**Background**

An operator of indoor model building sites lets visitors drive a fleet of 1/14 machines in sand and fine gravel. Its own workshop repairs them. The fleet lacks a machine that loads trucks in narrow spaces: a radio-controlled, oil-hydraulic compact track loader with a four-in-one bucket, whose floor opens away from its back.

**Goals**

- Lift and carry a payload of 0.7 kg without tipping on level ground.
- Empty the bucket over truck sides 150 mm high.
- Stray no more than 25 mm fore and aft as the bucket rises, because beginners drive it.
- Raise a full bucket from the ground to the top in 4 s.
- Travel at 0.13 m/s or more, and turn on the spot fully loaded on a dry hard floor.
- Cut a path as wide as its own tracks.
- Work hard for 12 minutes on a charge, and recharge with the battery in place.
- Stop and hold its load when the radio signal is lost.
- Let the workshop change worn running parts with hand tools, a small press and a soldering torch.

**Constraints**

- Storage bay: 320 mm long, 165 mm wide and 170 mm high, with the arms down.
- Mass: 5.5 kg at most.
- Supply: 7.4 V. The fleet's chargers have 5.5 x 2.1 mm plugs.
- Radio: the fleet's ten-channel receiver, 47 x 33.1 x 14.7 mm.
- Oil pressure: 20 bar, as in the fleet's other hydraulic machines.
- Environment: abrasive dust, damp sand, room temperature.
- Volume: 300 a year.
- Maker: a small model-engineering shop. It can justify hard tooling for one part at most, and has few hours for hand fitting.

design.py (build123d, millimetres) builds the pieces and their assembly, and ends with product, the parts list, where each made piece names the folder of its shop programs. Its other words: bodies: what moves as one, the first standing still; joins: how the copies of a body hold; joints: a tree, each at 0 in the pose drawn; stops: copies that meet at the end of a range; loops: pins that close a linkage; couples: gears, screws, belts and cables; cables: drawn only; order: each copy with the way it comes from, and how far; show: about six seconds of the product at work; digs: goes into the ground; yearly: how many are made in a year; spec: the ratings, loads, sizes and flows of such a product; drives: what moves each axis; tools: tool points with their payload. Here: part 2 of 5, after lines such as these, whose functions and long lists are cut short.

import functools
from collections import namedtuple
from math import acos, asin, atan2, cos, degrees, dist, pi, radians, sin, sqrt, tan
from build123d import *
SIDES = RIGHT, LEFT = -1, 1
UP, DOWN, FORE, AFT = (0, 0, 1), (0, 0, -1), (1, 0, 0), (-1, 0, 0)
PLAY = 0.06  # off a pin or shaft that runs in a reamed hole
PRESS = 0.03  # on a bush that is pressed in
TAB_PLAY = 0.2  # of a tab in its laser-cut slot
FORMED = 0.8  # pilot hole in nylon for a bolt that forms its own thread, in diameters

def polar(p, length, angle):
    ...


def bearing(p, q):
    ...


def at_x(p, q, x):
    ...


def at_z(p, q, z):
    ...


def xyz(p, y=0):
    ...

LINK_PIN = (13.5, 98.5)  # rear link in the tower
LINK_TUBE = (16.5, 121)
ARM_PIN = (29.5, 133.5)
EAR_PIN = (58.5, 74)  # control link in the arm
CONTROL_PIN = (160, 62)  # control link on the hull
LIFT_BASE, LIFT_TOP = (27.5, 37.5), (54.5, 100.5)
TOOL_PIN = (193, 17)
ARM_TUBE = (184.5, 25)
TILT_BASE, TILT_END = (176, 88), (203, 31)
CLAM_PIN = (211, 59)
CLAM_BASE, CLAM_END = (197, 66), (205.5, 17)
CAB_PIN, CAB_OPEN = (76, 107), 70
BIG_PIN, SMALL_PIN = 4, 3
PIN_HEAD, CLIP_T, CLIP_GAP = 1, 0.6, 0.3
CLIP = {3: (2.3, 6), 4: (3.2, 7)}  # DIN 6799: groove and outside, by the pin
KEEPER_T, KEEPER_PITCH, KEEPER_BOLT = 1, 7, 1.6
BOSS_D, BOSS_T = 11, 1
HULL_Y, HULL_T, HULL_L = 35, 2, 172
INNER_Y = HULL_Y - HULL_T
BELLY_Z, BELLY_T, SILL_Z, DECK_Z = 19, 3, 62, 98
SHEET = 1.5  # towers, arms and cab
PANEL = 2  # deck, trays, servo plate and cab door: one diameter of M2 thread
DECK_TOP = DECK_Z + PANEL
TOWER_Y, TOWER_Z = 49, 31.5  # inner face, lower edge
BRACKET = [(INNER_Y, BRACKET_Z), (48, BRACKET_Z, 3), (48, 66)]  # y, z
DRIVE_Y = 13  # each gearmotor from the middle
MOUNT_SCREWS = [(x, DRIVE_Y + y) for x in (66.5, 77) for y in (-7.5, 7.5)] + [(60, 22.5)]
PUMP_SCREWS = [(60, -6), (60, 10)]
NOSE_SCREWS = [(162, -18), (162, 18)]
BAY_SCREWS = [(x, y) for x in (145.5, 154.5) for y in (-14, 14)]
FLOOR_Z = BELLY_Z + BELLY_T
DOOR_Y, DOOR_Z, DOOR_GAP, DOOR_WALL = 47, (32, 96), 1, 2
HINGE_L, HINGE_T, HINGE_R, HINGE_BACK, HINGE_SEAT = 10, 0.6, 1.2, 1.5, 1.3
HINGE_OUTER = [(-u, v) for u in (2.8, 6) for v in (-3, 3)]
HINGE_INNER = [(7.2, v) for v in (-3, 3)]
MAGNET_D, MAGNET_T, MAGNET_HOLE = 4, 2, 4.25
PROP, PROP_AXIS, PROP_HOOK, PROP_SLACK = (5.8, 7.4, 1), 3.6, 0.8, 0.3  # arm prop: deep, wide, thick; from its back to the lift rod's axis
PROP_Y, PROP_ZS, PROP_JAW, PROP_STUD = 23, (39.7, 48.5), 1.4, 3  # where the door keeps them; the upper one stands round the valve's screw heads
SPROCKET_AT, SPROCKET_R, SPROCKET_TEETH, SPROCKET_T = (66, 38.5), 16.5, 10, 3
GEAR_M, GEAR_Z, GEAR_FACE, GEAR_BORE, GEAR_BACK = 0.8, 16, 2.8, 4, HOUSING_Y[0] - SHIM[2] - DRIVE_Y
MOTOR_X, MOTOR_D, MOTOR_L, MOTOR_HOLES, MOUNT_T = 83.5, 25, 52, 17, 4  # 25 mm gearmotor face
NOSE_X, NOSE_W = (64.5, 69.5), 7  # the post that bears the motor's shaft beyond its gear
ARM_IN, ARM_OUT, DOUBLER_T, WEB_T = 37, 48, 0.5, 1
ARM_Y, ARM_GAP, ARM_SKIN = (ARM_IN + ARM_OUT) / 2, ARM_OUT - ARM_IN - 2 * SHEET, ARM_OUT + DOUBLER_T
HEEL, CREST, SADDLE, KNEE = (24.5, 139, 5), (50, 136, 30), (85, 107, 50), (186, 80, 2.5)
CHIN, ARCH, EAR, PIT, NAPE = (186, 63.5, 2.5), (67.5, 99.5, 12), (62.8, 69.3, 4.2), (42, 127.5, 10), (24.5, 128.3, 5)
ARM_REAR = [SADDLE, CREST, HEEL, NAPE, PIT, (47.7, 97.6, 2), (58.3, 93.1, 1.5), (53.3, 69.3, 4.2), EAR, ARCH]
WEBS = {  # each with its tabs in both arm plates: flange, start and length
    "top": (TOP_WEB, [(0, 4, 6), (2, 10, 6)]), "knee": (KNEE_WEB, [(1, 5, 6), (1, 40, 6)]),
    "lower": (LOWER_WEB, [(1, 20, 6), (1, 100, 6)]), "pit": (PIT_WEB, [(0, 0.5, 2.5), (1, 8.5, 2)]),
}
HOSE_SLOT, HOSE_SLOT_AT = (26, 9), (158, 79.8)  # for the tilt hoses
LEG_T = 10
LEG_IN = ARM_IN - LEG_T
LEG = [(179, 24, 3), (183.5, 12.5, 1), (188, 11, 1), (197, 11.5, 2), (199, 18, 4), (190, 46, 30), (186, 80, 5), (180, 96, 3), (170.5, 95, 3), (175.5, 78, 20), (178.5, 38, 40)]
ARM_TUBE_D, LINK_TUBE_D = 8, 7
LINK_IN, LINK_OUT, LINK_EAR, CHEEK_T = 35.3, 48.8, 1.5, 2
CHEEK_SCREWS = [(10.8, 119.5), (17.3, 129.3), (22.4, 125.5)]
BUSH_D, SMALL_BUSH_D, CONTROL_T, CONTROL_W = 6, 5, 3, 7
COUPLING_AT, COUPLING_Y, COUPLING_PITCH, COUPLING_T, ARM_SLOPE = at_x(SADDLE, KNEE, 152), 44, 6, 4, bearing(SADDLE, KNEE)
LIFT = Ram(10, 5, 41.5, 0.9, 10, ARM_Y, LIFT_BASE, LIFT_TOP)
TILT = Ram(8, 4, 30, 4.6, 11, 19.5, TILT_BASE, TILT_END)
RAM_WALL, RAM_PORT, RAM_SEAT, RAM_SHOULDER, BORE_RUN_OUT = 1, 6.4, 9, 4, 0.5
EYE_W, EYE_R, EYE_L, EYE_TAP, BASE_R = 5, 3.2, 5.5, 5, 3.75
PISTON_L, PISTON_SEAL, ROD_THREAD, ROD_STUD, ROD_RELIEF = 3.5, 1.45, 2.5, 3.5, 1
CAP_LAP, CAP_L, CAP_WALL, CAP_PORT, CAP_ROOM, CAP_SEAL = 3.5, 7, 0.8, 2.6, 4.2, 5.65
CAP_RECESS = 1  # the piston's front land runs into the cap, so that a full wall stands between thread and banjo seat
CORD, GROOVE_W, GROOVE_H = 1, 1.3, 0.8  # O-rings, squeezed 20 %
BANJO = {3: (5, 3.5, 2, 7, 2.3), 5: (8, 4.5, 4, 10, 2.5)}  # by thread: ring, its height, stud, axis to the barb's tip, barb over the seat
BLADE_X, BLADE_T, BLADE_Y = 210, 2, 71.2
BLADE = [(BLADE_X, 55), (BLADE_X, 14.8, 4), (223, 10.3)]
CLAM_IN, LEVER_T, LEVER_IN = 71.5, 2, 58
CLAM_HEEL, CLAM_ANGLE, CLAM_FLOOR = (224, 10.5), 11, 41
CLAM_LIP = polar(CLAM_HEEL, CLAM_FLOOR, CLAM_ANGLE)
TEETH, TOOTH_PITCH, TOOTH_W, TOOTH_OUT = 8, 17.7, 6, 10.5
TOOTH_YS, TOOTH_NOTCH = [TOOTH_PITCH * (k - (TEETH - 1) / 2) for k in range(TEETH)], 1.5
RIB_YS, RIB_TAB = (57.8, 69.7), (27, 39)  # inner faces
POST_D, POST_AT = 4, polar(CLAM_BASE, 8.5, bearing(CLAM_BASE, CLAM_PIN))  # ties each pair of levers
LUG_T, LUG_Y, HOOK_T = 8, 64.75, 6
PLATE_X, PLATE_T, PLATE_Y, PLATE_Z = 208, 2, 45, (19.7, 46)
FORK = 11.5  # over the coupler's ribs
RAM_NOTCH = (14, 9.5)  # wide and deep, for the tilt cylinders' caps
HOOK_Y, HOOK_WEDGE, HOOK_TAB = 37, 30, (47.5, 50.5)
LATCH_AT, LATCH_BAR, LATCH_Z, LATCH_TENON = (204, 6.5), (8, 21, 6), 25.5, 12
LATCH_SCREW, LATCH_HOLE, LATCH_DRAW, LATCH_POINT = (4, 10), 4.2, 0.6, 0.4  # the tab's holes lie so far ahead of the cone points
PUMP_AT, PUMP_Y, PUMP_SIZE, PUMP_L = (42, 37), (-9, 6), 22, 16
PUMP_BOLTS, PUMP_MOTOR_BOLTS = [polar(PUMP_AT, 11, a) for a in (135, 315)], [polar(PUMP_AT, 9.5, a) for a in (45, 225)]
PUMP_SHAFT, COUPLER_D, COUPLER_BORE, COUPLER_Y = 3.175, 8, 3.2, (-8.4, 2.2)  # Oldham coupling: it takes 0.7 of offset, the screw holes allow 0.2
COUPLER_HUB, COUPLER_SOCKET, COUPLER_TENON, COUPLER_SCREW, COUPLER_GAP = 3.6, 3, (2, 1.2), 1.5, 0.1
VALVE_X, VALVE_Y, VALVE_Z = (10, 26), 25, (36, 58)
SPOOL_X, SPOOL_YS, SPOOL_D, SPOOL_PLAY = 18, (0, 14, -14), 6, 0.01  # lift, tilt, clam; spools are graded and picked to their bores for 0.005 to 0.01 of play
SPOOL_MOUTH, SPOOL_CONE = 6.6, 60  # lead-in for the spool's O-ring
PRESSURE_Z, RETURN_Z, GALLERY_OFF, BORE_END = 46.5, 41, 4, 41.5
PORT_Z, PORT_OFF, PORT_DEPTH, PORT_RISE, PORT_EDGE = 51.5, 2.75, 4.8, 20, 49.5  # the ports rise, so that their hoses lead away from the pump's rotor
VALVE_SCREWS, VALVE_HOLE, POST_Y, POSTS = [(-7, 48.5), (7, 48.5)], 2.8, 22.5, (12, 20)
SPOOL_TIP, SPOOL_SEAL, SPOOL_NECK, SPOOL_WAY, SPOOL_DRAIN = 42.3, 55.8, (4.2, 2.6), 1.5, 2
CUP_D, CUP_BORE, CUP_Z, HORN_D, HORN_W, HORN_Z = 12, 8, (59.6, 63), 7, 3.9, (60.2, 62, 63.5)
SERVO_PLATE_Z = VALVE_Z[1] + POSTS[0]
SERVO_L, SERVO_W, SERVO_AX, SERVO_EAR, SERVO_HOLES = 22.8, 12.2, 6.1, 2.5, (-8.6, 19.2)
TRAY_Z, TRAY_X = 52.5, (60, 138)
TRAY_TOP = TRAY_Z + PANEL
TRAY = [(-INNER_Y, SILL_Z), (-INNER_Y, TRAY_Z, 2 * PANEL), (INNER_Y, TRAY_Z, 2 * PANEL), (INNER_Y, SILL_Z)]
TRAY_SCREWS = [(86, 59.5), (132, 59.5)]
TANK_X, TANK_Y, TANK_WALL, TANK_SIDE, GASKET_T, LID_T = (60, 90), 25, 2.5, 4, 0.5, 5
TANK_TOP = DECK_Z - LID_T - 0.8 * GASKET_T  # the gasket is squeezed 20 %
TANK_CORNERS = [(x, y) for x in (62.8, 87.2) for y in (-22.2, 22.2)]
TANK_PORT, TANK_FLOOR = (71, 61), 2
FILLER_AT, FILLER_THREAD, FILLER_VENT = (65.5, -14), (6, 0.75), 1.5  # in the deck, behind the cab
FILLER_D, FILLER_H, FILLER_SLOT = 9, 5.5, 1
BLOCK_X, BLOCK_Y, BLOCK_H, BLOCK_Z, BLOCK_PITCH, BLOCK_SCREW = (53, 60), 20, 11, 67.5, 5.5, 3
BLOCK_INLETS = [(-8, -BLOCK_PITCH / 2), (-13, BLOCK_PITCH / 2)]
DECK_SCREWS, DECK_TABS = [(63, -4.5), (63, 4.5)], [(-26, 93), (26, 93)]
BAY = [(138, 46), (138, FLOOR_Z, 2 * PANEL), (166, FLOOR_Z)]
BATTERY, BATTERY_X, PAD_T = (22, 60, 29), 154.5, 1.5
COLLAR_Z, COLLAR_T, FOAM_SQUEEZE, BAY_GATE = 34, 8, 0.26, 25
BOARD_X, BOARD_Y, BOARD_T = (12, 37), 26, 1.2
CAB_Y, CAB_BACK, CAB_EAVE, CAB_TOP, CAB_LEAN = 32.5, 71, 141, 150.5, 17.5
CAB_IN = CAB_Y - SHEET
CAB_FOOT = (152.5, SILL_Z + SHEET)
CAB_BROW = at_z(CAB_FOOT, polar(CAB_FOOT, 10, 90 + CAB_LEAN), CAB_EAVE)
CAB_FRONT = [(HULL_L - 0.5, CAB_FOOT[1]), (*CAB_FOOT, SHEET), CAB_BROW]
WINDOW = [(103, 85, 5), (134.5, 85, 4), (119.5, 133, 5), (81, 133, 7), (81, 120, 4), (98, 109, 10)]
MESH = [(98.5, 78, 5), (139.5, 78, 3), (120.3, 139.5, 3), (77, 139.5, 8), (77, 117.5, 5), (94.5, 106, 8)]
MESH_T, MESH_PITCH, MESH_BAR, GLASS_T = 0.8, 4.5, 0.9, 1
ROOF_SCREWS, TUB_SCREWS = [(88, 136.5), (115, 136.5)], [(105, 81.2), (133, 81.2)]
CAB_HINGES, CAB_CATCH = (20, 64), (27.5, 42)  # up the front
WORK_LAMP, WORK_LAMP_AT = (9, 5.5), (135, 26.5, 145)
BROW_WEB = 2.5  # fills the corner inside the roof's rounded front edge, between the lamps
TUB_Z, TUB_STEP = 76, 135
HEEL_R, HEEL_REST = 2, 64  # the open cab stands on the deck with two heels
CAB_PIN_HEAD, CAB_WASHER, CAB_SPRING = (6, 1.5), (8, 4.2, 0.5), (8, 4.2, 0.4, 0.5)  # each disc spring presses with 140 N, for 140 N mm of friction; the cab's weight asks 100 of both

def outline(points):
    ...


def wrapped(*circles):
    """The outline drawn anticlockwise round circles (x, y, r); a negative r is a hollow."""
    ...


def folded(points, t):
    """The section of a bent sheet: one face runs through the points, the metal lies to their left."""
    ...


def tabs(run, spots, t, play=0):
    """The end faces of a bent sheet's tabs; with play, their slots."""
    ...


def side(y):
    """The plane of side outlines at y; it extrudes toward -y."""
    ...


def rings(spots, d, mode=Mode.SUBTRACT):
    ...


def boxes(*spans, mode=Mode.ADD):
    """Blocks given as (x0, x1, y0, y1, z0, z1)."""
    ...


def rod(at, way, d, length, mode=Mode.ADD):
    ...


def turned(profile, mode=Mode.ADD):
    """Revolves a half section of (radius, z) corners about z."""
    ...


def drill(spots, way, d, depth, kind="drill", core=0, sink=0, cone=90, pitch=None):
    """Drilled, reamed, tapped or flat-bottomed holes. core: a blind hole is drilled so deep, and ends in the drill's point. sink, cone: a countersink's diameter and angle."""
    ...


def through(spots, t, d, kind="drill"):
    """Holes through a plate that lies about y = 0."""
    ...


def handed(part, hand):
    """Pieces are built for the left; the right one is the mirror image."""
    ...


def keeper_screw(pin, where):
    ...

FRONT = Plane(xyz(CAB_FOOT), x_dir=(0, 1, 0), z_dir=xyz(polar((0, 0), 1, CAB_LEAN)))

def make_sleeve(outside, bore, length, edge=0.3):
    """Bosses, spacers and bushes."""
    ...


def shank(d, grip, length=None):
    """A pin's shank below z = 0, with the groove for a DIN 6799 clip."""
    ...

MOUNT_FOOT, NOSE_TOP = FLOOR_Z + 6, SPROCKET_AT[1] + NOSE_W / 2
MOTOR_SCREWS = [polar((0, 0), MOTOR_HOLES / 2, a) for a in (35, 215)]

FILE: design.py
def make_motor_mount(hand):
    inner, outer, z = DRIVE_Y - 11.5, DRIVE_Y + 12.5, SPROCKET_AT[1]
    with BuildPart() as mount:
        with BuildSketch(Plane.XY.offset(FLOOR_Z)):
            add(outline([(MOTOR_X, inner), (MOTOR_X, outer), (57, outer, 2), (57, 19, 2), (63.5, 19, 4.2), (63.5, inner, 2)]))
        extrude(amount=MOUNT_FOOT - FLOOR_Z)
        boxes((MOTOR_X - MOUNT_T, MOTOR_X, inner, outer, MOUNT_FOOT, z + 13), (*NOSE_X, DRIVE_Y - NOSE_W / 2, DRIVE_Y + NOSE_W / 2, MOUNT_FOOT, NOSE_TOP))
        drill([(*p, FLOOR_Z) for p in MOUNT_SCREWS], UP, 2, MOUNT_FOOT - FLOOR_Z, "tap")
        drill([(MOTOR_X, DRIVE_Y, z)], AFT, 7.1, 2.7, "flat")  # pilot of the 25 mm gearmotor
        drill([(MOTOR_X, DRIVE_Y, z)], AFT, GEAR_BORE + 0.5, MOUNT_T)
        drill([(NOSE_X[1], DRIVE_Y, z)], AFT, GEAR_BORE, NOSE_X[1] - NOSE_X[0], "ream")  # greased
        drill([(MOTOR_X - MOUNT_T, DRIVE_Y + u, z + v) for u, v in MOTOR_SCREWS], FORE, 3.2, MOUNT_T, sink=6.8)
    return handed(mount.part, hand)


def make_right_motor_mount():
    return make_motor_mount(RIGHT)


def make_left_motor_mount():
    return make_motor_mount(LEFT)


# ---------------------------------------------------------------- lift linkage

LINK_HEAD = ((*ARM_PIN, 6), (*LINK_TUBE, 8.5))


def make_rear_link(hand):
    wide = LINK_OUT - LINK_IN
    with BuildPart() as link:
        extrude(side(LINK_OUT) * wrapped((*LINK_PIN, 6), (28.5, 118, -6), *LINK_HEAD), wide, dir=(0, -1, 0))
        extrude(side(LINK_OUT) * outline([(23.5, 145), (23.5, 127.3, 5.5), (45, 126), (45, 145)]), wide - LINK_EAR, dir=(0, -1, 0), mode=Mode.SUBTRACT)  # fork for the arm
        drill([xyz(LINK_PIN, LINK_OUT)], (0, -1, 0), BUSH_D, wide, "ream")
        drill([xyz(LINK_TUBE, LINK_OUT)], (0, -1, 0), LINK_TUBE_D + 0.1, wide)
        drill([xyz(ARM_PIN, LINK_IN + LINK_EAR)], (0, -1, 0), BIG_PIN, LINK_EAR, "ream")
        drill([xyz(p, LINK_OUT) for p in CHEEK_SCREWS], (0, -1, 0), 2, 5, "tap", core=6.5)
    return handed(link.part, hand)


def make_right_rear_link():
    return make_rear_link(RIGHT)


def make_left_rear_link():
    return make_rear_link(LEFT)


def make_link_cheek():
    with BuildPart() as cheek:
        with BuildSketch(Plane.XZ):
            add(wrapped(*LINK_HEAD))
            rings([LINK_TUBE], LINK_TUBE_D + 0.2)
        extrude(amount=CHEEK_T / 2, both=True)
        through(CHEEK_SCREWS, CHEEK_T, 2.2)
        through([ARM_PIN], CHEEK_T, BIG_PIN, "ream")
    return cheek.part


def make_tube(d, wall, half):
    with BuildPart() as tube:
        rod((0, -half, 0), (0, 1, 0), d, 2 * half)
        rod((0, -half, 0), (0, 1, 0), d - 2 * wall, 2 * half, Mode.SUBTRACT)
    return tube.part


LINK_TUBE_SIZE, ARM_TUBE_SIZE = (LINK_TUBE_D, 1, LINK_OUT + CHEEK_T), (ARM_TUBE_D, 1, ARM_IN)


def make_link_tube():
    return make_tube(*LINK_TUBE_SIZE)


def make_tube_plug():
    return make_sleeve(LINK_TUBE_D - 2 * LINK_TUBE_SIZE[1] - 0.1, 0, 3)


def make_arm_tube():
    return make_tube(*ARM_TUBE_SIZE)


def arm_holes(t, keeper):
    through([ARM_PIN], t, BUSH_D, "ream")
    through([LIFT_TOP, EAR_PIN], t, SMALL_PIN, "ream")
    if keeper:
        through([keeper_screw(LIFT_TOP, "arm")], t, *keeper)


def hose_slot():
    with BuildSketch() as slot:
        with Locations(Location(HOSE_SLOT_AT, ARM_SLOPE)):
            SlotOverall(*HOSE_SLOT)
    return slot.face()


def make_arm_plate(inner):
    with BuildPart() as plate:
        with BuildSketch(Plane.XZ):
            add(outline([*ARM_REAR, CHIN, KNEE]))
            for web in WEBS.values():
                add(tabs(*web, WEB_T, TAB_PLAY), mode=Mode.SUBTRACT)
            if inner:
                add(hose_slot(), mode=Mode.SUBTRACT)
        extrude(amount=SHEET / 2, both=True)
        arm_holes(SHEET, None if inner else (KEEPER_BOLT, "tap"))
    return plate.part


def make_inner_arm_plate():
    return make_arm_plate(True)


def make_outer_arm_plate():
    return make_arm_plate(False)


def make_arm_doubler():
    with BuildPart() as doubler:
        with BuildSketch(Plane.XZ):
            add(outline([*ARM_REAR, at_x(ARCH, CHIN, 104), (114, 92, 3), at_x(SADDLE, KNEE, 106)]))
            add(outline([(50, 128, 1.5), (63, 112, 8), (77, 100.5, 2), (80.5, 107.5, 3), (66, 120.5, 20)]), mode=Mode.SUBTRACT)  # the sunk panel
        extrude(amount=DOUBLER_T / 2, both=True)
        arm_holes(DOUBLER_T, (KEEPER_BOLT, "tap"))
    return doubler.part


def make_web(run, spots):
    with BuildPart() as web:
        extrude(Plane.XZ * folded(run, WEB_T), ARM_GAP / 2, both=True)
        for tab in tabs(run, spots, WEB_T):
            extrude(Plane.XZ * tab, ARM_GAP / 2 + SHEET, both=True)
    return web.part


def make_top_web():
    return make_web(*WEBS["top"])


def make_knee_web():
    return make_web(*WEBS["knee"])


def make_lower_web():
    return make_web(*WEBS["lower"])


def make_pit_web():
    return make_web(*WEBS["pit"])


def make_arm_leg():
    with BuildPart() as leg:
        extrude(Plane.XZ * outline(LEG), LEG_T / 2, both=True)
        through([TOOL_PIN], LEG_T, BUSH_D, "ream")
        through([TILT_BASE], LEG_T, SMALL_PIN, "ream")
        through([ARM_TUBE], LEG_T, ARM_TUBE_D + 0.1)
    return leg.part


CLEVIS_W, CLEVIS_T = 2 * (LEG_IN - TILT.y), 6


def make_tilt_clevis():
    half, gap = CLEVIS_W / 2, EYE_W / 2 + 0.2
    with BuildPart() as clevis:
        with BuildSketch(Plane.YZ):
            add(outline([(-half, -3.3), (-gap, -3.3), (-gap, 4.8, 2.2), (gap, 4.8, 2.2), (gap, -3.3), (half, -3.3), (half, 7.3), (-half, 7.3)]))
        extrude(amount=CLEVIS_T / 2, both=True)
        through([(0, 0)], CLEVIS_W, SMALL_PIN, "ream")
    return clevis.part


COUPLING_Z = 4


def make_coupling_plate():
    with BuildPart() as plate:
        extrude(Plane.YZ * outline([(-6.5, 0), (6.5, 0), (6.5, 8, 2.5), (-6.5, 8, 2.5)]), COUPLING_T / 2, both=True)
        drill([(-COUPLING_T / 2, k * COUPLING_PITCH / 2, COUPLING_Z) for k in SIDES], FORE, 4, COUPLING_T, "tap")
    return plate.part


CONTROL_L = dist(EAR_PIN, CONTROL_PIN)


def make_control_link():
    with BuildPart() as link:
        with BuildSketch(Plane.XZ):
            with Locations((CONTROL_L / 2, 0)):
                Rectangle(CONTROL_L, CONTROL_W)
            rings([(0, 0), (CONTROL_L, 0)], 8, Mode.ADD)
        extrude(amount=CONTROL_T / 2, both=True)
        through([(0, 0), (CONTROL_L, 0)], CONTROL_T, SMALL_BUSH_D, "ream")
    return link.part


LONG_BUSH, CONTROL_BUSH = ARM_SKIN - ARM_IN, ARM_GAP - 2.5


def make_long_bush():
    return make_sleeve(BUSH_D + PRESS, BIG_PIN, LONG_BUSH)


def make_leg_bush():
    return make_sleeve(BUSH_D + PRESS, BIG_PIN, LEG_T)


def make_control_bush():
    return make_sleeve(SMALL_BUSH_D + PRESS, SMALL_PIN, CONTROL_BUSH)


# Headed pins: diameter, head, and the y of the head's seat and of the clip's
PINS = {
    "Link pin": (BIG_PIN, 6.5, TOWER_Y + SHEET + BOSS_T, INNER_Y),
    "Arm pin": (BIG_PIN, 6.5, LINK_OUT + CHEEK_T + BOSS_T, LINK_IN),
    "Ear pin": (SMALL_PIN, 6.5, ARM_SKIN, ARM_OUT - SHEET),  # clipped between the arm's plates; its tip is flush, clear of the hull
    "Fork pin": (SMALL_PIN, 6.5, TILT.y + FORK / 2, TILT.y - FORK / 2),
    "Control pin": (SMALL_PIN, 5.5, BRACKET[-1][0], INNER_Y),
    "Tilt pin": (SMALL_PIN, 5.5, ARM_IN, LEG_IN - CLEVIS_W),
    "Clam pin": (SMALL_PIN, 5.5, CLAM_IN, LEVER_IN),
}
# Pins under a keeper: the y of the keeper's seat and of the tip
KEPT_PINS = {"Tower keeper pin": (TOWER_Y + SHEET, INNER_Y), "Short keeper pin": (ARM_SKIN, ARM_IN - 0.5), "Blade keeper pin": (RIB_YS[1] + SHEET, RIB_YS[0] - 0.3)}


def make_pin(name):
    d, head, outer, inner = PINS[name]
    with BuildPart() as pin:
        turned([(0, PIN_HEAD), (head / 2 - 0.5, PIN_HEAD), (head / 2, PIN_HEAD - 0.5), (head / 2, 0), *shank(d, outer - inner, outer - ARM_IN if name == "Ear pin" else None)])
    return pin.part


CAB_PIN_GRIP, CAB_PIN_L = HULL_Y - CAB_IN + 0.3, 10


def make_cab_pin():
    """A shoulder bolt; its lock nut sets the disc spring."""
    (flats, high), r, t = CAB_PIN_HEAD, (BIG_PIN - PLAY) / 2, SMALL_PIN / 2
    with BuildPart() as pin:
        hexagon(flats, 0, high)
        turned([(flats / 2, high), (flats, high), (flats, high - flats / 2)], Mode.SUBTRACT)
        turned([(0, 0), (r, 0), (r, -CAB_PIN_GRIP), (t - 0.35, -CAB_PIN_GRIP), (t - 0.35, -CAB_PIN_GRIP - ROD_RELIEF), (t, -CAB_PIN_GRIP - ROD_RELIEF), (t, 0.4 - CAB_PIN_L), (t - 0.4, -CAB_PIN_L), (0, -CAB_PIN_L)])
    return pin.part


def make_tool_pin():
    half = shank(BIG_PIN, ARM_IN)[1:]
    with BuildPart() as pin:
        turned([(r, -z) for r, z in half[::-1]] + half)
    return pin.part


def make_kept_pin(name):
    r, length = (SMALL_PIN - PLAY) / 2, KEPT_PINS[name][0] - KEPT_PINS[name][1]
    with BuildPart() as pin:
        turned([(0, KEEPER_T), (r, KEEPER_T), (r, 0.3 - length), (r - 0.3, -length), (0, -length)])
    return pin.part


def make_keeper():
    with BuildPart() as keeper:
        with BuildSketch():
            add(wrapped((0, 0, 3.2), (KEEPER_PITCH, 0, 2.4)))
        extrude(amount=KEEPER_T)
        drill([(0, 0, KEEPER_T)], DOWN, SMALL_PIN, KEEPER_T)
        drill([(KEEPER_PITCH, 0, KEEPER_T)], DOWN, KEEPER_BOLT + 0.2, KEEPER_T)
    return keeper.part


# ---------------------------------------------------------------- cylinders

def piston_end(ram):
    """Where the piston meets the cap."""
    return ram.stop + PISTON_L + ram.stroke


def barrel_end(ram):
    return piston_end(ram) - CAP_RECESS


def rod_length(ram):
    return dist(ram.base, ram.end) - ram.out - ram.stop - PISTON_L - EYE_L


def port_seat(r):
    """Distance from the axis of the flat that seats an M3 banjo."""
    return round(sqrt(r * r - (BANJO[3][0] / 2) ** 2), 1)


def tube_r(ram):
    return ram.bore / 2 + RAM_WALL


def oil_way(ram):
    """Diameter of the drilling from the bore to the base port."""
    return ram.bore / 2 - 1


def make_barrel(ram):
    r, b, end = tube_r(ram), ram.bore / 2, barrel_end(ram)
    seat, way = port_seat(r), oil_way(ram) / 2
    with BuildPart() as barrel:
        turned([(0, -BASE_R), (BASE_R, -BASE_R, BASE_R), (BASE_R, RAM_SHOULDER), (r, RAM_SHOULDER), (r, end - 0.35), (r - 0.35, end), (b + 0.2, end), (b, end - 0.5),
                (b, ram.stop), (b - 0.1, ram.stop), (b - 0.1, ram.stop - BORE_RUN_OUT), (way, ram.stop - BORE_RUN_OUT), (way, RAM_PORT), (0, RAM_PORT - 0.6 * way)])
        boxes(*((-r, r, s * EYE_W / 2, s * r, -BASE_R, RAM_SHOULDER) for s in SIDES), (-r, -seat, -r, r, -BASE_R, RAM_SEAT), mode=Mode.SUBTRACT)
        through([(0, 0)], EYE_W, SMALL_PIN, "ream")
        drill([(-seat, 0, RAM_PORT)], FORE, 3, 2.8, "tap", core=max(seat, 3.8))
    return barrel.part


def make_cap(ram):
    """z = 0 stops the piston. Cap and barrel are each screwed home on timed fixtures when their seats are milled, so both ports of a tightened cylinder face the same way."""
    t, b, recess, skirt = tube_r(ram), ram.rod / 2, ram.bore / 2 + 0.1, -CAP_RECESS - CAP_LAP
    r, seal = t + CAP_WALL, (CAP_SEAL - GROOVE_W / 2, CAP_SEAL + GROOVE_W / 2)
    with BuildPart() as cap:
        turned([(t, skirt), (r, skirt), (r, CAP_L - 0.5), (r - 0.5, CAP_L), (b, CAP_L), (b, seal[1]), (b + GROOVE_H, seal[1]), (b + GROOVE_H, seal[0]), (b, seal[0]),
                (b, CAP_ROOM), (b + 0.6, CAP_ROOM), (b + 0.6, 0), (recess, 0), (recess, -CAP_RECESS), (t, -CAP_RECESS)])
        boxes((-r, -port_seat(r), -r, r, 0.1, CAP_L), mode=Mode.SUBTRACT)
        drill([(-port_seat(r), 0, CAP_PORT)], FORE, 3, port_seat(r) - b + 0.6, "tap")
    return cap.part


def make_piston(ram):
    r, low, high = (ram.bore - 0.06) / 2, PISTON_SEAL - GROOVE_W / 2, PISTON_SEAL + GROOVE_W / 2
    root = ram.bore / 2 - GROOVE_H
    with BuildPart() as piston:
        turned([(0, 0), (r, 0), (r, low), (root, low), (root, high), (r, high), (r, PISTON_L - 0.2), (r - 0.2, PISTON_L), (0, PISTON_L)])
        drill([(0, 0, PISTON_L)], DOWN, ROD_THREAD, PISTON_L, "tap")
    return piston.part


def make_rod(ram):
    """z = 0 is the piston's face; a stud with a relief at each end."""
    r, t, length = (ram.rod - PLAY) / 2, ROD_THREAD / 2, rod_length(ram)
    end = [(r, -0.3), (r - 0.3, 0), (0.95, 0), (0.95, ROD_RELIEF), (t, ROD_RELIEF), (t, ROD_STUD - 0.3), (t - 0.3, ROD_STUD), (0, ROD_STUD)]
    with BuildPart() as piston_rod:
        turned([(x, -z) for x, z in end[::-1]] + [(x, length + z) for x, z in end])
    return piston_rod.part


def make_rod_eye():
    with BuildPart() as eye:
        extrude(Plane.XZ * outline([(-2.5, -EYE_L), (2.5, -EYE_L), (EYE_R, -1, 6), (EYE_R, EYE_R, EYE_R), (-EYE_R, EYE_R, EYE_R), (-EYE_R, -1, 6)]), EYE_W / 2, both=True)
        through([(0, 0)], EYE_W, SMALL_PIN, "ream")
        drill([(0, 0, -EYE_L)], UP, ROD_THREAD, EYE_TAP, "tap", core=5.8)
    return eye.part


def make_arm_prop():
    """Straddles the rod of a raised lift cylinder: its foot, at y = 0, stands on the cap, and its legs hook under the pin on both sides of the rod eye."""
    (deep, wide, t), half = PROP, PROP[1] / 2
    pin = dist(LIFT_BASE, LIFT_TOP) + LIFT_TRAVEL - piston_end(LIFT) - CAP_L - PROP_SLACK
    with BuildPart() as prop:
        extrude(Plane.XZ * folded([(deep, half), (0, half, 2 * t), (0, -half, 2 * t), (deep, -half)], t), pin - PROP_HOOK, dir=(0, 1, 0))
        boxes((-1, 2.5 * t, pin - EYE_L - 0.5, pin + 1, -EYE_W / 2 - 0.1, EYE_W / 2 + 0.1), mode=Mode.SUBTRACT)  # clear of the rod eye
        rod((PROP_AXIS, pin, -wide), UP, SMALL_PIN + 0.2, 2 * wide, Mode.SUBTRACT)
        rod((-1, PROP_Y, 0), FORE, PROP_STUD, 2 + t, Mode.SUBTRACT)  # for the door's stud
    return prop.part


# ---------------------------------------------------------------- coupler and bucket

def make_coupler_plate():
    low, high = PLATE_Z
    with BuildPart() as plate:
        with BuildSketch(Plane.YZ.offset(PLATE_X)):
            add(outline([(-PLATE_Y, low, 2), (PLATE_Y, low, 2), (PLATE_Y, high, 2), (-PLATE_Y, high, 2)]))
            with Locations(*[(s * TILT.y, high) for s in SIDES]):
                RectangleRounded(RAM_NOTCH[0], 2 * RAM_NOTCH[1], 3, mode=Mode.SUBTRACT)  # clear of the tilt cylinders until their pistons bottom
            with Locations((0, low)):
                RectangleRounded(LATCH_BAR[1] + 3, 2 * (LATCH_Z - 1 - low), 1, mode=Mode.SUBTRACT)  # clear of the latch tab
        extrude(amount=PLATE_T)
    return plate.part


SLEEVE_D, SLEEVE_HALF = 8, LEG_IN - 0.3


def make_coupler_rib():
    with BuildPart() as rib:
        with BuildSketch(Plane.XZ):
            add(outline([(187.2, 11.2, 5.5), (PLATE_X - 6, 11.2, 4), (PLATE_X, 16.5), (PLATE_X, 36.5), (201, 36.5, 3), (187.2, 19.5, 5.5)]))
            rings([TOOL_PIN], SLEEVE_D + 0.15)
        extrude(amount=PLATE_T / 2, both=True)
        through([TILT_END], PLATE_T, SMALL_PIN, "ream")
    return rib.part


def make_coupler_sleeve():
    with BuildPart() as sleeve:
        add(make_tube(SLEEVE_D, (SLEEVE_D - BIG_PIN) / 2, SLEEVE_HALF))
        for s in SIDES:
            drill([(0, s * SLEEVE_HALF, 0)], (0, -s, 0), BIG_PIN + 0.1, SLEEVE_HALF)
    return sleeve.part


def make_latch_bar():
    wide, length, high = LATCH_BAR
    with BuildPart() as bar:
        boxes((PLATE_X - wide, PLATE_X, -length / 2, length / 2, LATCH_Z, LATCH_Z + high))
        drill([(LATCH_AT[0], s * LATCH_AT[1], LATCH_Z + high) for s in SIDES], DOWN, LATCH_SCREW[0], high, "tap")
    return bar.part


TAB_TOP = LATCH_Z - 1.5
TAB_Z = TAB_TOP - BLADE_T
BLADE_SLOTS = [(0, LATCH_TENON, (TAB_Z, TAB_TOP)), *((s * y, wide, z) for s in SIDES for y, wide, z in ((HOOK_Y, HOOK_T, HOOK_TAB), *((y + SHEET / 2, SHEET, RIB_TAB) for y in RIB_YS)))]  # y, width and z of each tab


def make_blade():
    with BuildPart() as blade:
        extrude(Plane.XZ * folded(BLADE, BLADE_T), BLADE_Y, both=True)
        for s in SIDES:  # clear of the clam's levers
            boxes(*((205, 215, s * y, s * (y + 3), 53, 56) for y in (LEVER_IN - 0.5, CLAM_IN - LEVER_T - 0.5)), mode=Mode.SUBTRACT)
        with BuildSketch(Plane.YZ.offset(BLADE_X)):
            for y, wide, (low, high) in BLADE_SLOTS:
                with Locations((y, (low + high) / 2)):
                    Rectangle(wide + TAB_PLAY, high - low + TAB_PLAY)
        extrude(amount=BLADE_T, mode=Mode.SUBTRACT)
    return blade.part


def make_blade_rib():
    with BuildPart() as rib:
        extrude(Plane.XZ * outline([(BLADE_X, 49), (203.5, 46, 2), (200.5, 12.5, 3), (BLADE_X, 12.5)]), SHEET / 2, both=True)
        boxes((BLADE_X, BLADE_X + BLADE_T, -SHEET / 2, SHEET / 2, *RIB_TAB))
        through([CLAM_END], SHEET, SMALL_PIN, "ream")
        through([keeper_screw(CLAM_END, "blade")], SHEET, KEEPER_BOLT, "tap")
    return rib.part


def make_clam_lug():
    x, z = CLAM_PIN
    with BuildPart() as lug:
        extrude(Plane.XZ * outline([(BLADE_X, 48), (BLADE_X, BLADE[0][1]), (x + 4, BLADE[0][1]), (x + 4, z + 4, 4), (x - 4.5, z + 4, 4), (x - 4.5, 48, 1)]), LUG_T / 2, both=True)
        through([CLAM_PIN], LUG_T, SMALL_PIN, "ream")
    return lug.part


def make_blade_hook():
    """Its slope rests on the coupler plate's edge, and wedges the blade against the plate."""
    roof, tip, top = PLATE_Z[1] + 0.8, PLATE_Z[1] - 3, HOOK_TAB[1]
    slope = lambda z: at_z((PLATE_X, PLATE_Z[1]), polar((PLATE_X, PLATE_Z[1]), 1, 90 - HOOK_WEDGE), z)
    with BuildPart() as hook:
        extrude(Plane.XZ * outline([(BLADE_X, roof), (BLADE_X, top), (203.5, top, 2), (203.5, tip), slope(tip), slope(roof)]), HOOK_T / 2, both=True)
        boxes((BLADE_X, BLADE_X + BLADE_T, -HOOK_T / 2, HOOK_T / 2, *HOOK_TAB))
    return hook.part


def make_latch_tab():
    """The cone points bear on the rear edges of its holes: they draw the blade back onto the coupler plate, and its hooks down."""
    with BuildPart() as tab:
        with BuildSketch(Plane.XY.offset(TAB_Z)):
            add(outline([(BLADE_X, -11), (BLADE_X, 11), (199.5, 11, 3), (199.5, -11, 3)]))
            with Locations((BLADE_X + BLADE_T / 2, 0)):
                Rectangle(BLADE_T, LATCH_TENON)
            rings([(LATCH_AT[0] + LATCH_DRAW, s * LATCH_AT[1]) for s in SIDES], LATCH_HOLE)
        extrude(amount=BLADE_T)
    return tab.part


def on_floor(along, up):
    """A point of the clam, from its lip."""
    return polar(polar(CLAM_LIP, along, CLAM_ANGLE), up, CLAM_ANGLE + 90)


def make_clam_side():
    with BuildPart() as plate:
        extrude(Plane.XZ * outline([CLAM_HEEL, CLAM_LIP, on_floor(0, 3), (248.5, 24, 10), (217, 42.5, 8), (215.5, 64, 4), (206.5, 64, 4), (211.5, 14.5, 2)]), SHEET / 2, both=True)
        through([CLAM_PIN], SHEET, SMALL_PIN, "ream")
    return plate.part


def make_clam_floor():
    with BuildPart() as floor:
        extrude(Plane.XZ * folded([CLAM_HEEL, CLAM_LIP], BLADE_T), CLAM_IN, both=True)
        notch = outline([on_floor(*p) for p in ((-TOOTH_NOTCH, 0), (0, 0), (0, BLADE_T), (-TOOTH_NOTCH, BLADE_T))])
        for y in TOOTH_YS:
            extrude(side(y) * notch, (TOOTH_W + TAB_PLAY) / 2, both=True, mode=Mode.SUBTRACT)
    return floor.part


def make_clam_lever():
    with BuildPart() as lever:
        with BuildSketch(Plane.XZ):
            add(wrapped((*CLAM_PIN, 4), (*CLAM_BASE, 3.5)))
            rings([POST_AT], POST_D + 0.15)
        extrude(amount=LEVER_T / 2, both=True)
        through([CLAM_PIN, CLAM_BASE], LEVER_T, SMALL_PIN, "ream")
    return lever.part


def make_lever_post():
    with BuildPart() as post:
        rod((0, 0, 0), UP, POST_D, CLAM_IN - LEVER_IN)
    return post.part


def make_tooth():
    with BuildPart() as tooth:
        with BuildSketch(Plane.XZ):
            add(outline([on_floor(*p) for p in ((-10, 0), (-10, -2.5), (1, -2.5), (TOOTH_OUT, 0.4), (TOOTH_OUT, 1.2), (0, 3), (-TOOTH_NOTCH, 3), (-TOOTH_NOTCH, 0))]))
        extrude(amount=TOOTH_W / 2, both=True)
    return tooth.part


CUTTER_T = 1


def make_side_cutter():
    with BuildPart() as cutter:
        extrude(Plane.XZ * outline([(249, 23), (254, 17), (264.5, 20.5, 1), (260, 27.5, 2)]), CUTTER_T / 2, both=True)
    return cutter.part


# ---------------------------------------------------------------- oil supply

def make_pump_bracket():
    (x, z), (near, far) = PUMP_AT, PUMP_Y
    foot = FLOOR_Z + 6
    with BuildPart() as bracket:
        extrude(side(far) * outline([(x - 13, z - 12, 5), (49, z - 12, 3.5), (52, FLOOR_Z), (63, FLOOR_Z), (63, foot), (x + 13, foot, 3.5), (x + 13, z + 13, 4), (x - 13, z + 13, 4)]), far - near, dir=(0, -1, 0))
        boxes((56.5, 63, far, 13, FLOOR_Z, foot))
        drill([xyz(PUMP_AT, near)], (0, 1, 0), 11, 12, "flat")  # round the coupling
        drill([xyz(PUMP_AT, near + 12)], (0, 1, 0), 7, far - near - 12)
        drill([xyz(p, near) for p in PUMP_MOTOR_BOLTS], (0, 1, 0), 6, 12, "flat")
        drill([xyz(p, near + 12) for p in PUMP_MOTOR_BOLTS], (0, 1, 0), 3.2, far - near - 12)  # 19 mm pitch of a 28 mm motor
        drill([xyz(p, near) for p in PUMP_BOLTS], (0, 1, 0), 2.5, 6, "tap", core=7.5)
        drill([(x, COUPLER_Y[1] - COUPLER_SCREW, z + 13)], DOWN, 3, 8)  # to the set screw on the motor's shaft
        drill([(*p, FLOOR_Z) for p in PUMP_SCREWS], UP, 2, foot - FLOOR_Z, "tap")
    return bracket.part


PORT_WAY = xyz(polar((0, 0), 1, PORT_RISE))
VALVE_BROW = at_z((VALVE_X[1], PORT_EDGE), polar((VALVE_X[1], PORT_EDGE), 1, 90 + PORT_RISE), VALVE_Z[1])
PORT_MOUTH = at_z((VALVE_X[1], PORT_EDGE), VALVE_BROW, PORT_Z + PORT_DEPTH * PORT_WAY[2])
WORK_PORTS = [xyz(PORT_MOUTH, y + k * PORT_OFF) for y in SPOOL_YS for k in (-1, 1)]  # each breaks into its bore 45 degrees off the middle
GALLERY_ENDS = [(SPOOL_X + k * GALLERY_OFF, s * VALVE_Y, PRESSURE_Z if k > 0 else RETURN_Z) for k, s in ((1, RIGHT), (-1, LEFT), (1, LEFT), (-1, RIGHT))]  # pressure, return, two plugs

def make_valve_block():
    (back, front), (low, high) = VALVE_X, VALVE_Z
    with BuildPart() as block:
        extrude(Plane.XZ * outline([(back, low), (front, low), (front, PORT_EDGE), VALVE_BROW, (back, high)]), VALVE_Y, both=True)
        for p in GALLERY_ENDS:
            drill([p], (0, -p[1], 0), 5, 6.3, "tap", core=7.6)
            drill([p], (0, -p[1], 0), 3, VALVE_Y, core=VALVE_Y)
        drill(WORK_PORTS, -Vector(PORT_WAY), 3, 3, "tap", core=PORT_DEPTH)
        drill([(SPOOL_X, y, high) for y in SPOOL_YS], DOWN, SPOOL_D, high - BORE_END, "ream", core=high - BORE_END + 1, sink=SPOOL_MOUTH, cone=SPOOL_CONE)  # its bottom opens to the return gallery
        drill([(SPOOL_X, s * POST_Y, high) for s in SIDES], DOWN, 2, 4.8, "tap", core=6)
        drill([(back, *p) for p in VALVE_SCREWS], FORE, 2.5, 4.8, "tap", core=6)
    return block.part


SPOOL_SLOT, SPOOL_FLOOR, HORN_SLOT = (PRESSURE_Z, PORT_Z + 0.5), SPOOL_NECK[0] / 2 + 0.1, HORN_W + 0.1


def make_spool():
    """Pressure stands all round the neck and in two opposite slots, return in the cross hole between them, so the spool is balanced.
    Turned 45 degrees either way, it joins them to the work ports. The servo's horn floats in its cup and drives it by the slot."""
    r, low, head = (SPOOL_D - SPOOL_PLAY) / 2, SPOOL_TIP, VALVE_Z[1] + 0.1
    groove = lambda z, root, wide: [(x, z + k * wide / 2) for x, k in ((r, -1), (root, -1), (root, 1), (r, 1))]
    with BuildPart() as spool:
        turned([(0, low), (r - 0.3, low), (r, low + 0.5), *groove(PRESSURE_Z, SPOOL_NECK[0] / 2, SPOOL_NECK[1]), *groove(SPOOL_SEAL, SPOOL_D / 2 - GROOVE_H, GROOVE_W), (r, head),
                (CUP_D / 2, head), (CUP_D / 2, CUP_Z[1] - 0.3), (CUP_D / 2 - 0.3, CUP_Z[1]), (CUP_BORE / 2, CUP_Z[1]), (CUP_BORE / 2, CUP_Z[0]), (0, CUP_Z[0])])
        boxes((0, CUP_D, -HORN_SLOT / 2, HORN_SLOT / 2, *CUP_Z), mode=Mode.SUBTRACT)
        for s in SIDES:
            with BuildSketch(Plane((s * SPOOL_FLOOR, 0, sum(SPOOL_SLOT) / 2), x_dir=UP, z_dir=(s, 0, 0))):
                SlotCenterToCenter(SPOOL_SLOT[1] - SPOOL_SLOT[0], SPOOL_WAY)
            extrude(amount=r, mode=Mode.SUBTRACT)
        drill([(0, 0, low)], UP, SPOOL_DRAIN, PORT_Z + 1 - low, core=PORT_Z + 1 - low)
        through([(0, PORT_Z)], SPOOL_D, SPOOL_WAY)
    return spool.part


def make_servo_plate():
    with BuildPart() as plate:
        with BuildSketch(Plane.XY.offset(SERVO_PLATE_Z)):
            add(outline([(6.5, -VALVE_Y - 0.5, 3), (40, -VALVE_Y - 0.5, 3), (40, VALVE_Y + 0.5, 3), (6.5, VALVE_Y + 0.5, 3)]))
            with Locations((SPOOL_X - SERVO_AX + SERVO_L / 2, 0)):
                Rectangle(SERVO_L + 0.5, SERVO_W + max(SPOOL_YS) - min(SPOOL_YS) + 0.5, mode=Mode.SUBTRACT)
        extrude(amount=PANEL)
        drill([(SPOOL_X, s * POST_Y, SERVO_PLATE_Z + PANEL) for s in SIDES], DOWN, 2.2, PANEL)
        drill([(SPOOL_X + x, y, SERVO_PLATE_Z + PANEL) for y in SPOOL_YS for x in SERVO_HOLES], DOWN, 2, PANEL, "tap")
    return plate.part


BLOCK_GALLERY = sum(BLOCK_X) / 2
BLOCK_ZS = [BLOCK_Z + BLOCK_H * k for k in range(3)]


def make_distribution_block():
    """Two tees: each inlet on the rear face feeds an outlet at both ends."""
    back, front = BLOCK_X
    with BuildPart() as block:
        boxes((back, front, -BLOCK_Y, BLOCK_Y, -BLOCK_H / 2, BLOCK_H / 2))
        for s in SIDES:
            ends = [(BLOCK_GALLERY, s * BLOCK_Y, z) for _, z in BLOCK_INLETS]
            drill(ends, (0, -s, 0), 3, 3, "tap", core=4)
            drill(ends, (0, -s, 0), 2, BLOCK_Y, core=BLOCK_Y)
        drill([(back, *p) for p in BLOCK_INLETS], FORE, 3, 2.8, "tap", core=3.8)
        drill([(back, s * BLOCK_SCREW, 0) for s in SIDES], FORE, 2.2, front - back)
    return block.part


def tank_face():
    return outline([(TANK_X[0], -TANK_Y, 2), (TANK_X[1], -TANK_Y, 2), (TANK_X[1], TANK_Y, 2), (TANK_X[0], TANK_Y, 2)])


def tank_room():
    back, front, y, rib = TANK_X[0] + TANK_WALL, TANK_X[1] - 2, TANK_Y - TANK_SIDE, TANK_X[0] + 7
    return outline([(back, -y, 7), (front, -y, 7), (front, y, 7), (back, y, 7), (back, 11.5, 5.5), (rib, 6, 2), (rib, -6, 2), (back, -11.5, 5.5)])


def make_oil_tank():
    with BuildPart() as tank:
        extrude(Plane.XY.offset(TRAY_TOP) * tank_face(), TANK_TOP - TRAY_TOP)
        extrude(Plane.XY.offset(TANK_TOP) * tank_room(), TRAY_TOP + TANK_FLOOR - TANK_TOP, mode=Mode.SUBTRACT)
        drill([(*p, TANK_TOP) for p in TANK_CORNERS], DOWN, 2, 4, "tap", core=5.5)
        drill([(*p, TRAY_TOP) for p in TANK_CORNERS], UP, 2, 4, "tap", core=5.5)
        drill([(TANK_X[0], s * BLOCK_SCREW, z) for z in BLOCK_ZS for s in SIDES], FORE, 2, 3.8, "tap", core=5)
        for s in SIDES:
            drill([xyz(TANK_PORT, s * TANK_Y)], (0, -s, 0), 5, TANK_SIDE + 1, "tap")
    return tank.part


def make_tank_gasket():
    with BuildPart() as gasket:
        with BuildSketch(Plane.XY.offset(TANK_TOP)):
            add(tank_face())
            add(tank_room(), mode=Mode.SUBTRACT)
            rings(TANK_CORNERS, 2.2)
        extrude(amount=GASKET_T)
    return gasket.part


def make_tank_lid():
    with BuildPart() as lid:
        extrude(Plane.XY.offset(DECK_Z - LID_T) * tank_face(), LID_T)
        drill([(*p, DECK_Z) for p in TANK_CORNERS], DOWN, 2.2, LID_T, sink=4.5)
        drill([(*p, DECK_Z) for p in DECK_SCREWS], DOWN, 2, LID_T, "tap")  # over the rib of the tank
        drill([(*FILLER_AT, DECK_Z)], DOWN, FILLER_THREAD[0], LID_T, "tap", pitch=FILLER_THREAD[1])
    return lid.part


def make_filler_cap():
    """Its rim is knurled."""
    r, rim, vent = FILLER_THREAD[0] / 2, FILLER_D / 2, FILLER_VENT / 2
    with BuildPart() as cap:
        turned([(vent, FILLER_H), (rim - 0.5, FILLER_H), (rim, FILLER_H - 0.5), (rim, 0), (r - 0.5, 0), (r - 0.5, -1.2), (r, -1.2), (r, 0.5 - LID_T), (r - 0.5, -LID_T), (vent, -LID_T)])
        boxes((-rim, rim, -FILLER_SLOT / 2, FILLER_SLOT / 2, FILLER_H - FILLER_SLOT, FILLER_H), mode=Mode.SUBTRACT)
    return cap.part


def make_equipment_tray():
    with BuildPart() as tray:
        extrude(Plane.YZ.offset(TRAY_X[0]) * folded(TRAY, PANEL), TRAY_X[1] - TRAY_X[0])
        boxes(*((55, 81, s * TANK_Y, s * 40, 50, 65) for s in SIDES), mode=Mode.SUBTRACT)  # clear of the tank's hoses
        with BuildSketch(Plane.XY.offset(TRAY_Z)):
            rings(TANK_CORNERS, 2.2, Mode.ADD)
        extrude(amount=PANEL, mode=Mode.SUBTRACT)
        for s in SIDES:
            drill([xyz(p, s * INNER_Y) for p in TRAY_SCREWS], (0, -s, 0), 2, PANEL, "tap")
    return tray.part


def make_battery_tray():
    with BuildPart() as tray:
        extrude(Plane.XZ * folded(BAY, PANEL), INNER_Y - 1, both=True)
        boxes((130, BAY[0][0] + BAY[1][2] + 0.5, -BAY_GATE, BAY_GATE, FLOOR_Z, 50), mode=Mode.SUBTRACT)  # 4 clear of the motors' tags
        drill([(*p, FLOOR_Z + PANEL) for p in BAY_SCREWS], DOWN, 2.2, PANEL, sink=4.5)
        drill([(*p, FLOOR_Z) for p in NOSE_SCREWS], UP, 2, PANEL, "tap")
    return tray.part


def make_battery_pad():
    with BuildPart() as pad:
        with BuildSketch(Plane.XY.offset(FLOOR_Z + PANEL)):
            with Locations((BATTERY_X, 0)):
                RectangleRounded(BATTERY[0] - 2, 33, 1)
        extrude(amount=PAD_T)
    return pad.part


def make_battery_collar():
    """Lines the bay and grips the pack; open at the back for the motors' leads."""
    back, front = BAY[0][0] + PANEL, HULL_L - BELLY_T
    free = lambda wall, pack: wall + (pack - wall) / (1 - FOAM_SQUEEZE)
    x0, x1, y = free(back, BATTERY_X - BATTERY[0] / 2), free(front, BATTERY_X + BATTERY[0] / 2), free(INNER_Y, BATTERY[1] / 2)
    half = [(front, INNER_Y), (back, INNER_Y), (back, BAY_GATE), (x0, BAY_GATE), (x0, y), (x1, y)]
    with BuildPart() as collar:
        extrude(Plane.XY.offset(COLLAR_Z) * outline(half + [(p[0], -p[1], *p[2:]) for p in half[::-1]]), COLLAR_T)
    return collar.part


def make_light_board():
    with BuildPart() as board:
        with BuildSketch():
            add(outline([(BOARD_X[0], -BOARD_Y), (BOARD_X[1], -BOARD_Y), (BOARD_X[1], BOARD_Y), (BOARD_X[0], BOARD_Y)]))
            rings([(SPOOL_X, s * POST_Y) for s in SIDES], 2.2)
        extrude(amount=BOARD_T)
    return board.part


# ---------------------------------------------------------------- cab

def cab_hinge(up):
    return Plane(FRONT.from_local_coords((-CAB_Y - HINGE_BACK, up, DOOR_GAP - HINGE_SEAT)), x_dir=FRONT.z_dir, z_dir=FRONT.y_dir)


def make_cab_side(hinges):
    sill, rest = SILL_Z + 0.2, (HEEL_REST, DECK_TOP + HEEL_R)
    heel = polar(CAB_PIN, dist(CAB_PIN, rest), bearing(CAB_PIN, rest) - CAB_OPEN)
    with BuildPart() as plate:
        with BuildSketch(Plane.XZ):
            add(outline([(92, sill), at_z(CAB_FOOT, CAB_BROW, sill), CAB_BROW, (CAB_BACK, CAB_EAVE), (CAB_BACK, CAB_PIN[1] - 5, 5), (92, CAB_PIN[1] - 5, 3)]))
            add(wrapped((*heel, HEEL_R), *((CAB_BACK + HEEL_R, heel[1] + k * 4.5, HEEL_R) for k in (-1, 1))))
            add(outline(WINDOW), mode=Mode.SUBTRACT)
            rings(ROOF_SCREWS + TUB_SCREWS, 2.2)
        extrude(amount=SHEET / 2, both=True)
        through([CAB_PIN], SHEET, BIG_PIN, "ream")
        if hinges:
            spots = [cab_hinge(up).from_local_coords((u, 0, v)) for up in CAB_HINGES for u, v in HINGE_OUTER]
            through([(p.X, p.Z) for p in spots], SHEET, 1.6, "tap")
    return plate.part


def make_right_cab_side():
    return make_cab_side(True)


def make_left_cab_side():
    return make_cab_side(False)


def door_opening(margin):
    y, low, high = 23 + margin, 12 - margin, 74 + margin
    return outline([(10 - y, low, 4), (y - 10, low, 4), (y, low + 12, 5), (y, high, 6), (-y, high, 6), (-y, low + 12, 5)])


def make_cab_front():
    with BuildPart() as front:
        extrude(Plane.XZ * folded(CAB_FRONT, SHEET), CAB_IN, both=True)
        boxes(*((CONTROL_PIN[0] - 4, CONTROL_PIN[0] + 4, s * (CAB_IN - 1.5), s * CAB_Y, SILL_Z, SILL_Z + SHEET) for s in SIDES), mode=Mode.SUBTRACT)  # clear of the control pins
        with BuildSketch(FRONT):
            add(door_opening(0))
            rings([CAB_CATCH], MAGNET_HOLE, Mode.ADD)
            rings([(u - CAB_Y - HINGE_BACK, up + v) for up in CAB_HINGES for u, v in HINGE_INNER], 4, Mode.ADD)  # clear of the hinge screws
        extrude(amount=-SHEET, mode=Mode.SUBTRACT)
    return front.part


def make_cab_door():
    with BuildPart() as door:
        with BuildSketch():
            add(outline([(-CAB_Y, 7, 2), (CAB_Y, 7, 8), (CAB_Y, 78, 5), (-CAB_Y, 78, 2)]))
            add(door_opening(0), mode=Mode.SUBTRACT)
            rings([CAB_CATCH], MAGNET_HOLE)
        extrude(amount=PANEL)
        drill([(u - CAB_Y - HINGE_BACK, up + v, 0) for up in CAB_HINGES for u, v in HINGE_INNER], UP, 1.6, PANEL, "tap")
    return door.part


def make_door_glass():
    with BuildPart() as glass:
        extrude(door_opening(1.5), GLASS_T)
    return glass.part


def back_window(margin):
    return outline([(-24 - margin, 115 - margin, 5), (24 + margin, 115 - margin, 5), (24 + margin, 136 + margin, 5), (-24 - margin, 136 + margin, 5)])


def make_cab_back():
    with BuildPart() as back:
        with BuildSketch(Plane.YZ.offset(CAB_BACK)):
            add(outline([(-CAB_IN, CAB_PIN[1] + 3.5), (CAB_IN, CAB_PIN[1] + 3.5), (CAB_IN, CAB_EAVE), (-CAB_IN, CAB_EAVE)]))
            add(back_window(0), mode=Mode.SUBTRACT)
        extrude(amount=SHEET)
    return back.part


def make_back_glass():
    with BuildPart() as glass:
        extrude(Plane.YZ.offset(CAB_BACK + SHEET) * back_window(2), GLASS_T)
    return glass.part


def make_side_glass():
    with BuildPart() as glass:
        with BuildSketch(Plane.XZ):
            add(outline(WINDOW))
            offset(amount=-0.25)
        extrude(amount=SHEET / 2, both=True)
    return glass.part


def make_window_mesh():
    window, size = outline(WINDOW), MESH_PITCH - MESH_BAR
    cells = [(82.5 + MESH_PITCH * i, 86.5 + MESH_PITCH * k) for i in range(12) for k in range(11)]
    with BuildSketch() as openings:
        with Locations(*cells):
            Rectangle(size, size)
        add(window, mode=Mode.INTERSECT)
    with BuildPart() as mesh:
        with BuildSketch(Plane.XZ):
            add(outline(MESH))
            add([f for f in openings.faces() if f.area > 4], mode=Mode.SUBTRACT)
            rings(ROOF_SCREWS + TUB_SCREWS, 2.2)
        extrude(amount=MESH_T / 2, both=True)
    return mesh.part


def make_cab_roof():
    x, y, z = WORK_LAMP_AT
    front, ceiling = x - 4, z + 2.3
    with BuildPart() as roof:
        extrude(Plane.XZ * outline([(CAB_BACK, CAB_EAVE), (x - 3, CAB_EAVE), (x - 3, CAB_TOP - 1.5, 4.5), (108, CAB_TOP, 80), (CAB_BACK, CAB_TOP, 9)]), CAB_Y, both=True)
        fillet([e for e in roof.edges() if abs(abs(e.center().Y) - CAB_Y) < 0.01 and e.center().Z > CAB_EAVE + 0.01], 4)
        with BuildSketch(Plane.YZ.offset(x)):  # work lamp housings
            with Locations(*[(s * y, z) for s in SIDES]):
                RectangleRounded(WORK_LAMP[0] + 2.5, 2 * (z - CAB_EAVE), 1.5)
        extrude(amount=-10)
        extrude(Plane.XZ * outline([(CAB_BACK + 2.5, CAB_EAVE), (front, CAB_EAVE), (front, ceiling), (CAB_BACK + 2.5, ceiling, 5.5)]), CAB_Y - 3.5, both=True, mode=Mode.SUBTRACT)
        extrude(Plane.XZ * outline([(front, ceiling), (front - BROW_WEB, ceiling), (front, ceiling - BROW_WEB)]), y - 3, both=True)
        with BuildSketch(Plane.XY.offset(CAB_TOP - 1)):
            with Locations((97, 0)):
                with GridLocations(1, 9, 1, 5):
                    SlotOverall(34, 3.5)
        extrude(amount=2, mode=Mode.SUBTRACT)
        for s in SIDES:
            boxes(*((u - 3, u + 3, s * (CAB_IN - 0.1), s * (CAB_IN - 4.9), v - 2.5, z + 2.5) for u, v in ROOF_SCREWS))
            rod((x, s * y, z), AFT, 3.2, 5, Mode.SUBTRACT)
            for p in ROOF_SCREWS:
                rod(xyz(p, s * CAB_IN), (0, -s, 0), FORMED * 2, 4.9, Mode.SUBTRACT)
    return roof.part


def make_cab_interior():
    half = CAB_IN - 0.1
    with BuildPart() as tub:
        extrude(Plane.XZ * folded([(82, 104), (92, 104, 1), (92, TUB_Z - 2, 3), (TUB_STEP, TUB_Z - 2, 1), (TUB_STEP, 66, 3), (147, 66)], 2), half, both=True)
        for s in SIDES:
            with BuildSketch(side(s * (half - 6))):  # consoles
                add(outline([(93, TUB_Z - 1), (137, TUB_Z - 1), (137, 84.5, 2), (93, 84.5)]))
            extrude(amount=6, both=True)
            boxes((110, 128, s * (half - 2), s * (half - 10), TUB_Z - 3, 82.5), mode=Mode.SUBTRACT)
            rod((127, s * 24, 84), UP, 3.6, 5.5)  # joysticks
            with Locations((127, s * 24, 90)):
                Sphere(2.4)
            for p in TUB_SCREWS:
                rod(xyz(p, s * half), (0, -s, 0), FORMED * 2, 5.5, Mode.SUBTRACT)
    return tub.part


def make_seat():
    with BuildPart() as seat:
        extrude(Plane.XZ * outline([(99, TUB_Z), (126, TUB_Z), (129, 87, 3), (104, 85, 3), (99.5, 124, 2.5), (93.5, 124, 2.5), (96, 90, 10)]), 17, both=True)
        extrude(Plane.YZ.offset(90) * outline([(-17, 70), (17, 70), (17, 106, 20), (11, 123, 8), (-11, 123, 8), (-17, 106, 20)]), 45, mode=Mode.INTERSECT)
        boxes((103, 123, -14, 14, TUB_Z, 82.5), mode=Mode.SUBTRACT)
    return seat.part


# ---------------------------------------------------------------- bought parts

SCREW_HEADS = {  # across, high
    "ISO4762": {2: (3.8, 2), 2.5: (4.5, 2.5), 3: (5.5, 3)}, "ISO4017": {2: (4, 1.4)}, "ISO7380": {3: (5.7, 1.65)},
    "ISO10642": {2: (4.48, 1.24), 3: (6.72, 1.86)}, "ISO7045": {2: (4, 1.6)}, "model bolt": {1.6: (2.4, 1.2), 2: (3, 2)},
}


def hexagon(flats, z, high, mode=Mode.ADD):
    extrude(Plane.XY.offset(z) * outline([polar((0, 0), flats / sqrt(3), 60 * k) for k in range(6)]), high, dir=UP, mode=mode)


def make_screw(kind, d, length):
    r = d / 2
    tip = [(r, 0.12 * d - length), (0.38 * d, -length), (0, -length)]
    with BuildPart() as screw:
        if kind in ("ISO4026", "ISO4027"):
            turned([(0, 0), (r, 0), *(tip if kind == "ISO4026" else [(r, r - LATCH_POINT / 2 - length), (LATCH_POINT / 2, -length), (0, -length)])])
            hexagon(0.48 * d, -0.4 * d, d, Mode.SUBTRACT)
            return screw.part
        across, high = SCREW_HEADS[kind][d]
        if kind in ("ISO4017", "model bolt"):
            turned([(0, 0), (r, 0), *tip])
            hexagon(across, 0, high)
        elif kind == "ISO10642":
            turned([(0, 0), (across / 2, 0), (r, -high), *tip])
            hexagon(0.65 * d, -0.45 * d, d, Mode.SUBTRACT)
        else:
            turned([(0, high), (across / 2, high, 0.2 if kind == "ISO4762" else 0.8 * high), (across / 2, 0), (r, 0), *tip])
            hexagon(0.75 * d, 0.4 * high, high, Mode.SUBTRACT)
    return screw.part


def make_nut(d, flats, high):
    with BuildPart() as nut:
        hexagon(flats, 0, high)
        rod((0, 0, 0), UP, d, high, Mode.SUBTRACT)
    return nut.part


def make_lock_nut():
    """ISO 10511 M3."""
    with BuildPart() as nut:
        add(make_nut(3, 5.5, 2.4))
        add(Pos(0, 0, 2.4) * make_ring(5.2, 3, 1.6))
    return nut.part


def make_ring(outside, bore, high):
    """Washers, magnets and bearing rings."""
    with BuildPart() as ring:
        turned([(bore / 2, 0), (outside / 2, 0), (outside / 2, high), (bore / 2, high)])
    return ring.part


def make_clip(pin):
    groove, outside = CLIP[pin]
    with BuildPart() as clip:
        with BuildSketch():
            Circle(outside / 2)
            Circle(groove / 2, mode=Mode.SUBTRACT)
            add(outline([(0, 0.42 * groove), (-0.4 * groove, 0.42 * groove), (-outside, 0.7 * groove), (-outside, -0.7 * groove), (-0.4 * groove, -0.42 * groove), (0, -0.42 * groove)]), mode=Mode.SUBTRACT)
        extrude(amount=CLIP_T)
    return clip.part


def make_o_ring(bore):
    with BuildPart() as ring:
        Torus((bore + CORD) / 2, CORD / 2)
    return ring.part


def make_banjo(d):
    """Seat on z = 0, barb along +x."""
    ring, high, stud, reach, rise = BANJO[d]
    with BuildPart() as banjo:
        rod((0, 0, -stud), UP, d, stud)
        rod((0, 0, 0), UP, ring, high)
        hexagon(0.85 * ring, high, 1.5)
        rod((0, 0, rise), FORE, 0.45 * ring, reach)
        rod((0, 0, -stud), UP, d / 2, stud + rise + 0.7, Mode.SUBTRACT)
        rod((0, 0, rise), FORE, 0.4 * d, reach, Mode.SUBTRACT)
    return banjo.part


NIPPLE_L = 6


def make_nipple():
    with BuildPart() as nipple:
        turned([(0.6, -2.3), (1.5, -2.3), (1.5, 2), (1.1, 2), (1.1, NIPPLE_L), (0.6, NIPPLE_L)])
        hexagon(4, 0, 2)
        rod((0, 0, 0), UP, 1.2, 2, Mode.SUBTRACT)
    return nipple.part


QUICK_L, QUICK_TAIL = 20, 8


def make_quick_coupling():
    with BuildPart() as coupling:
        turned([(0.6, -QUICK_TAIL), (1.1, -QUICK_TAIL), (1.1, -COUPLING_T), (2, -COUPLING_T), (2, 0), (2.7, 0), (2.7, 4), (2.3, 4), (2.3, 6), (2.8, 6), (2.8, 12), (2.2, 12), (2.2, 16), (1.1, 16), (1.1, QUICK_L), (0.6, QUICK_L)])
    return coupling.part
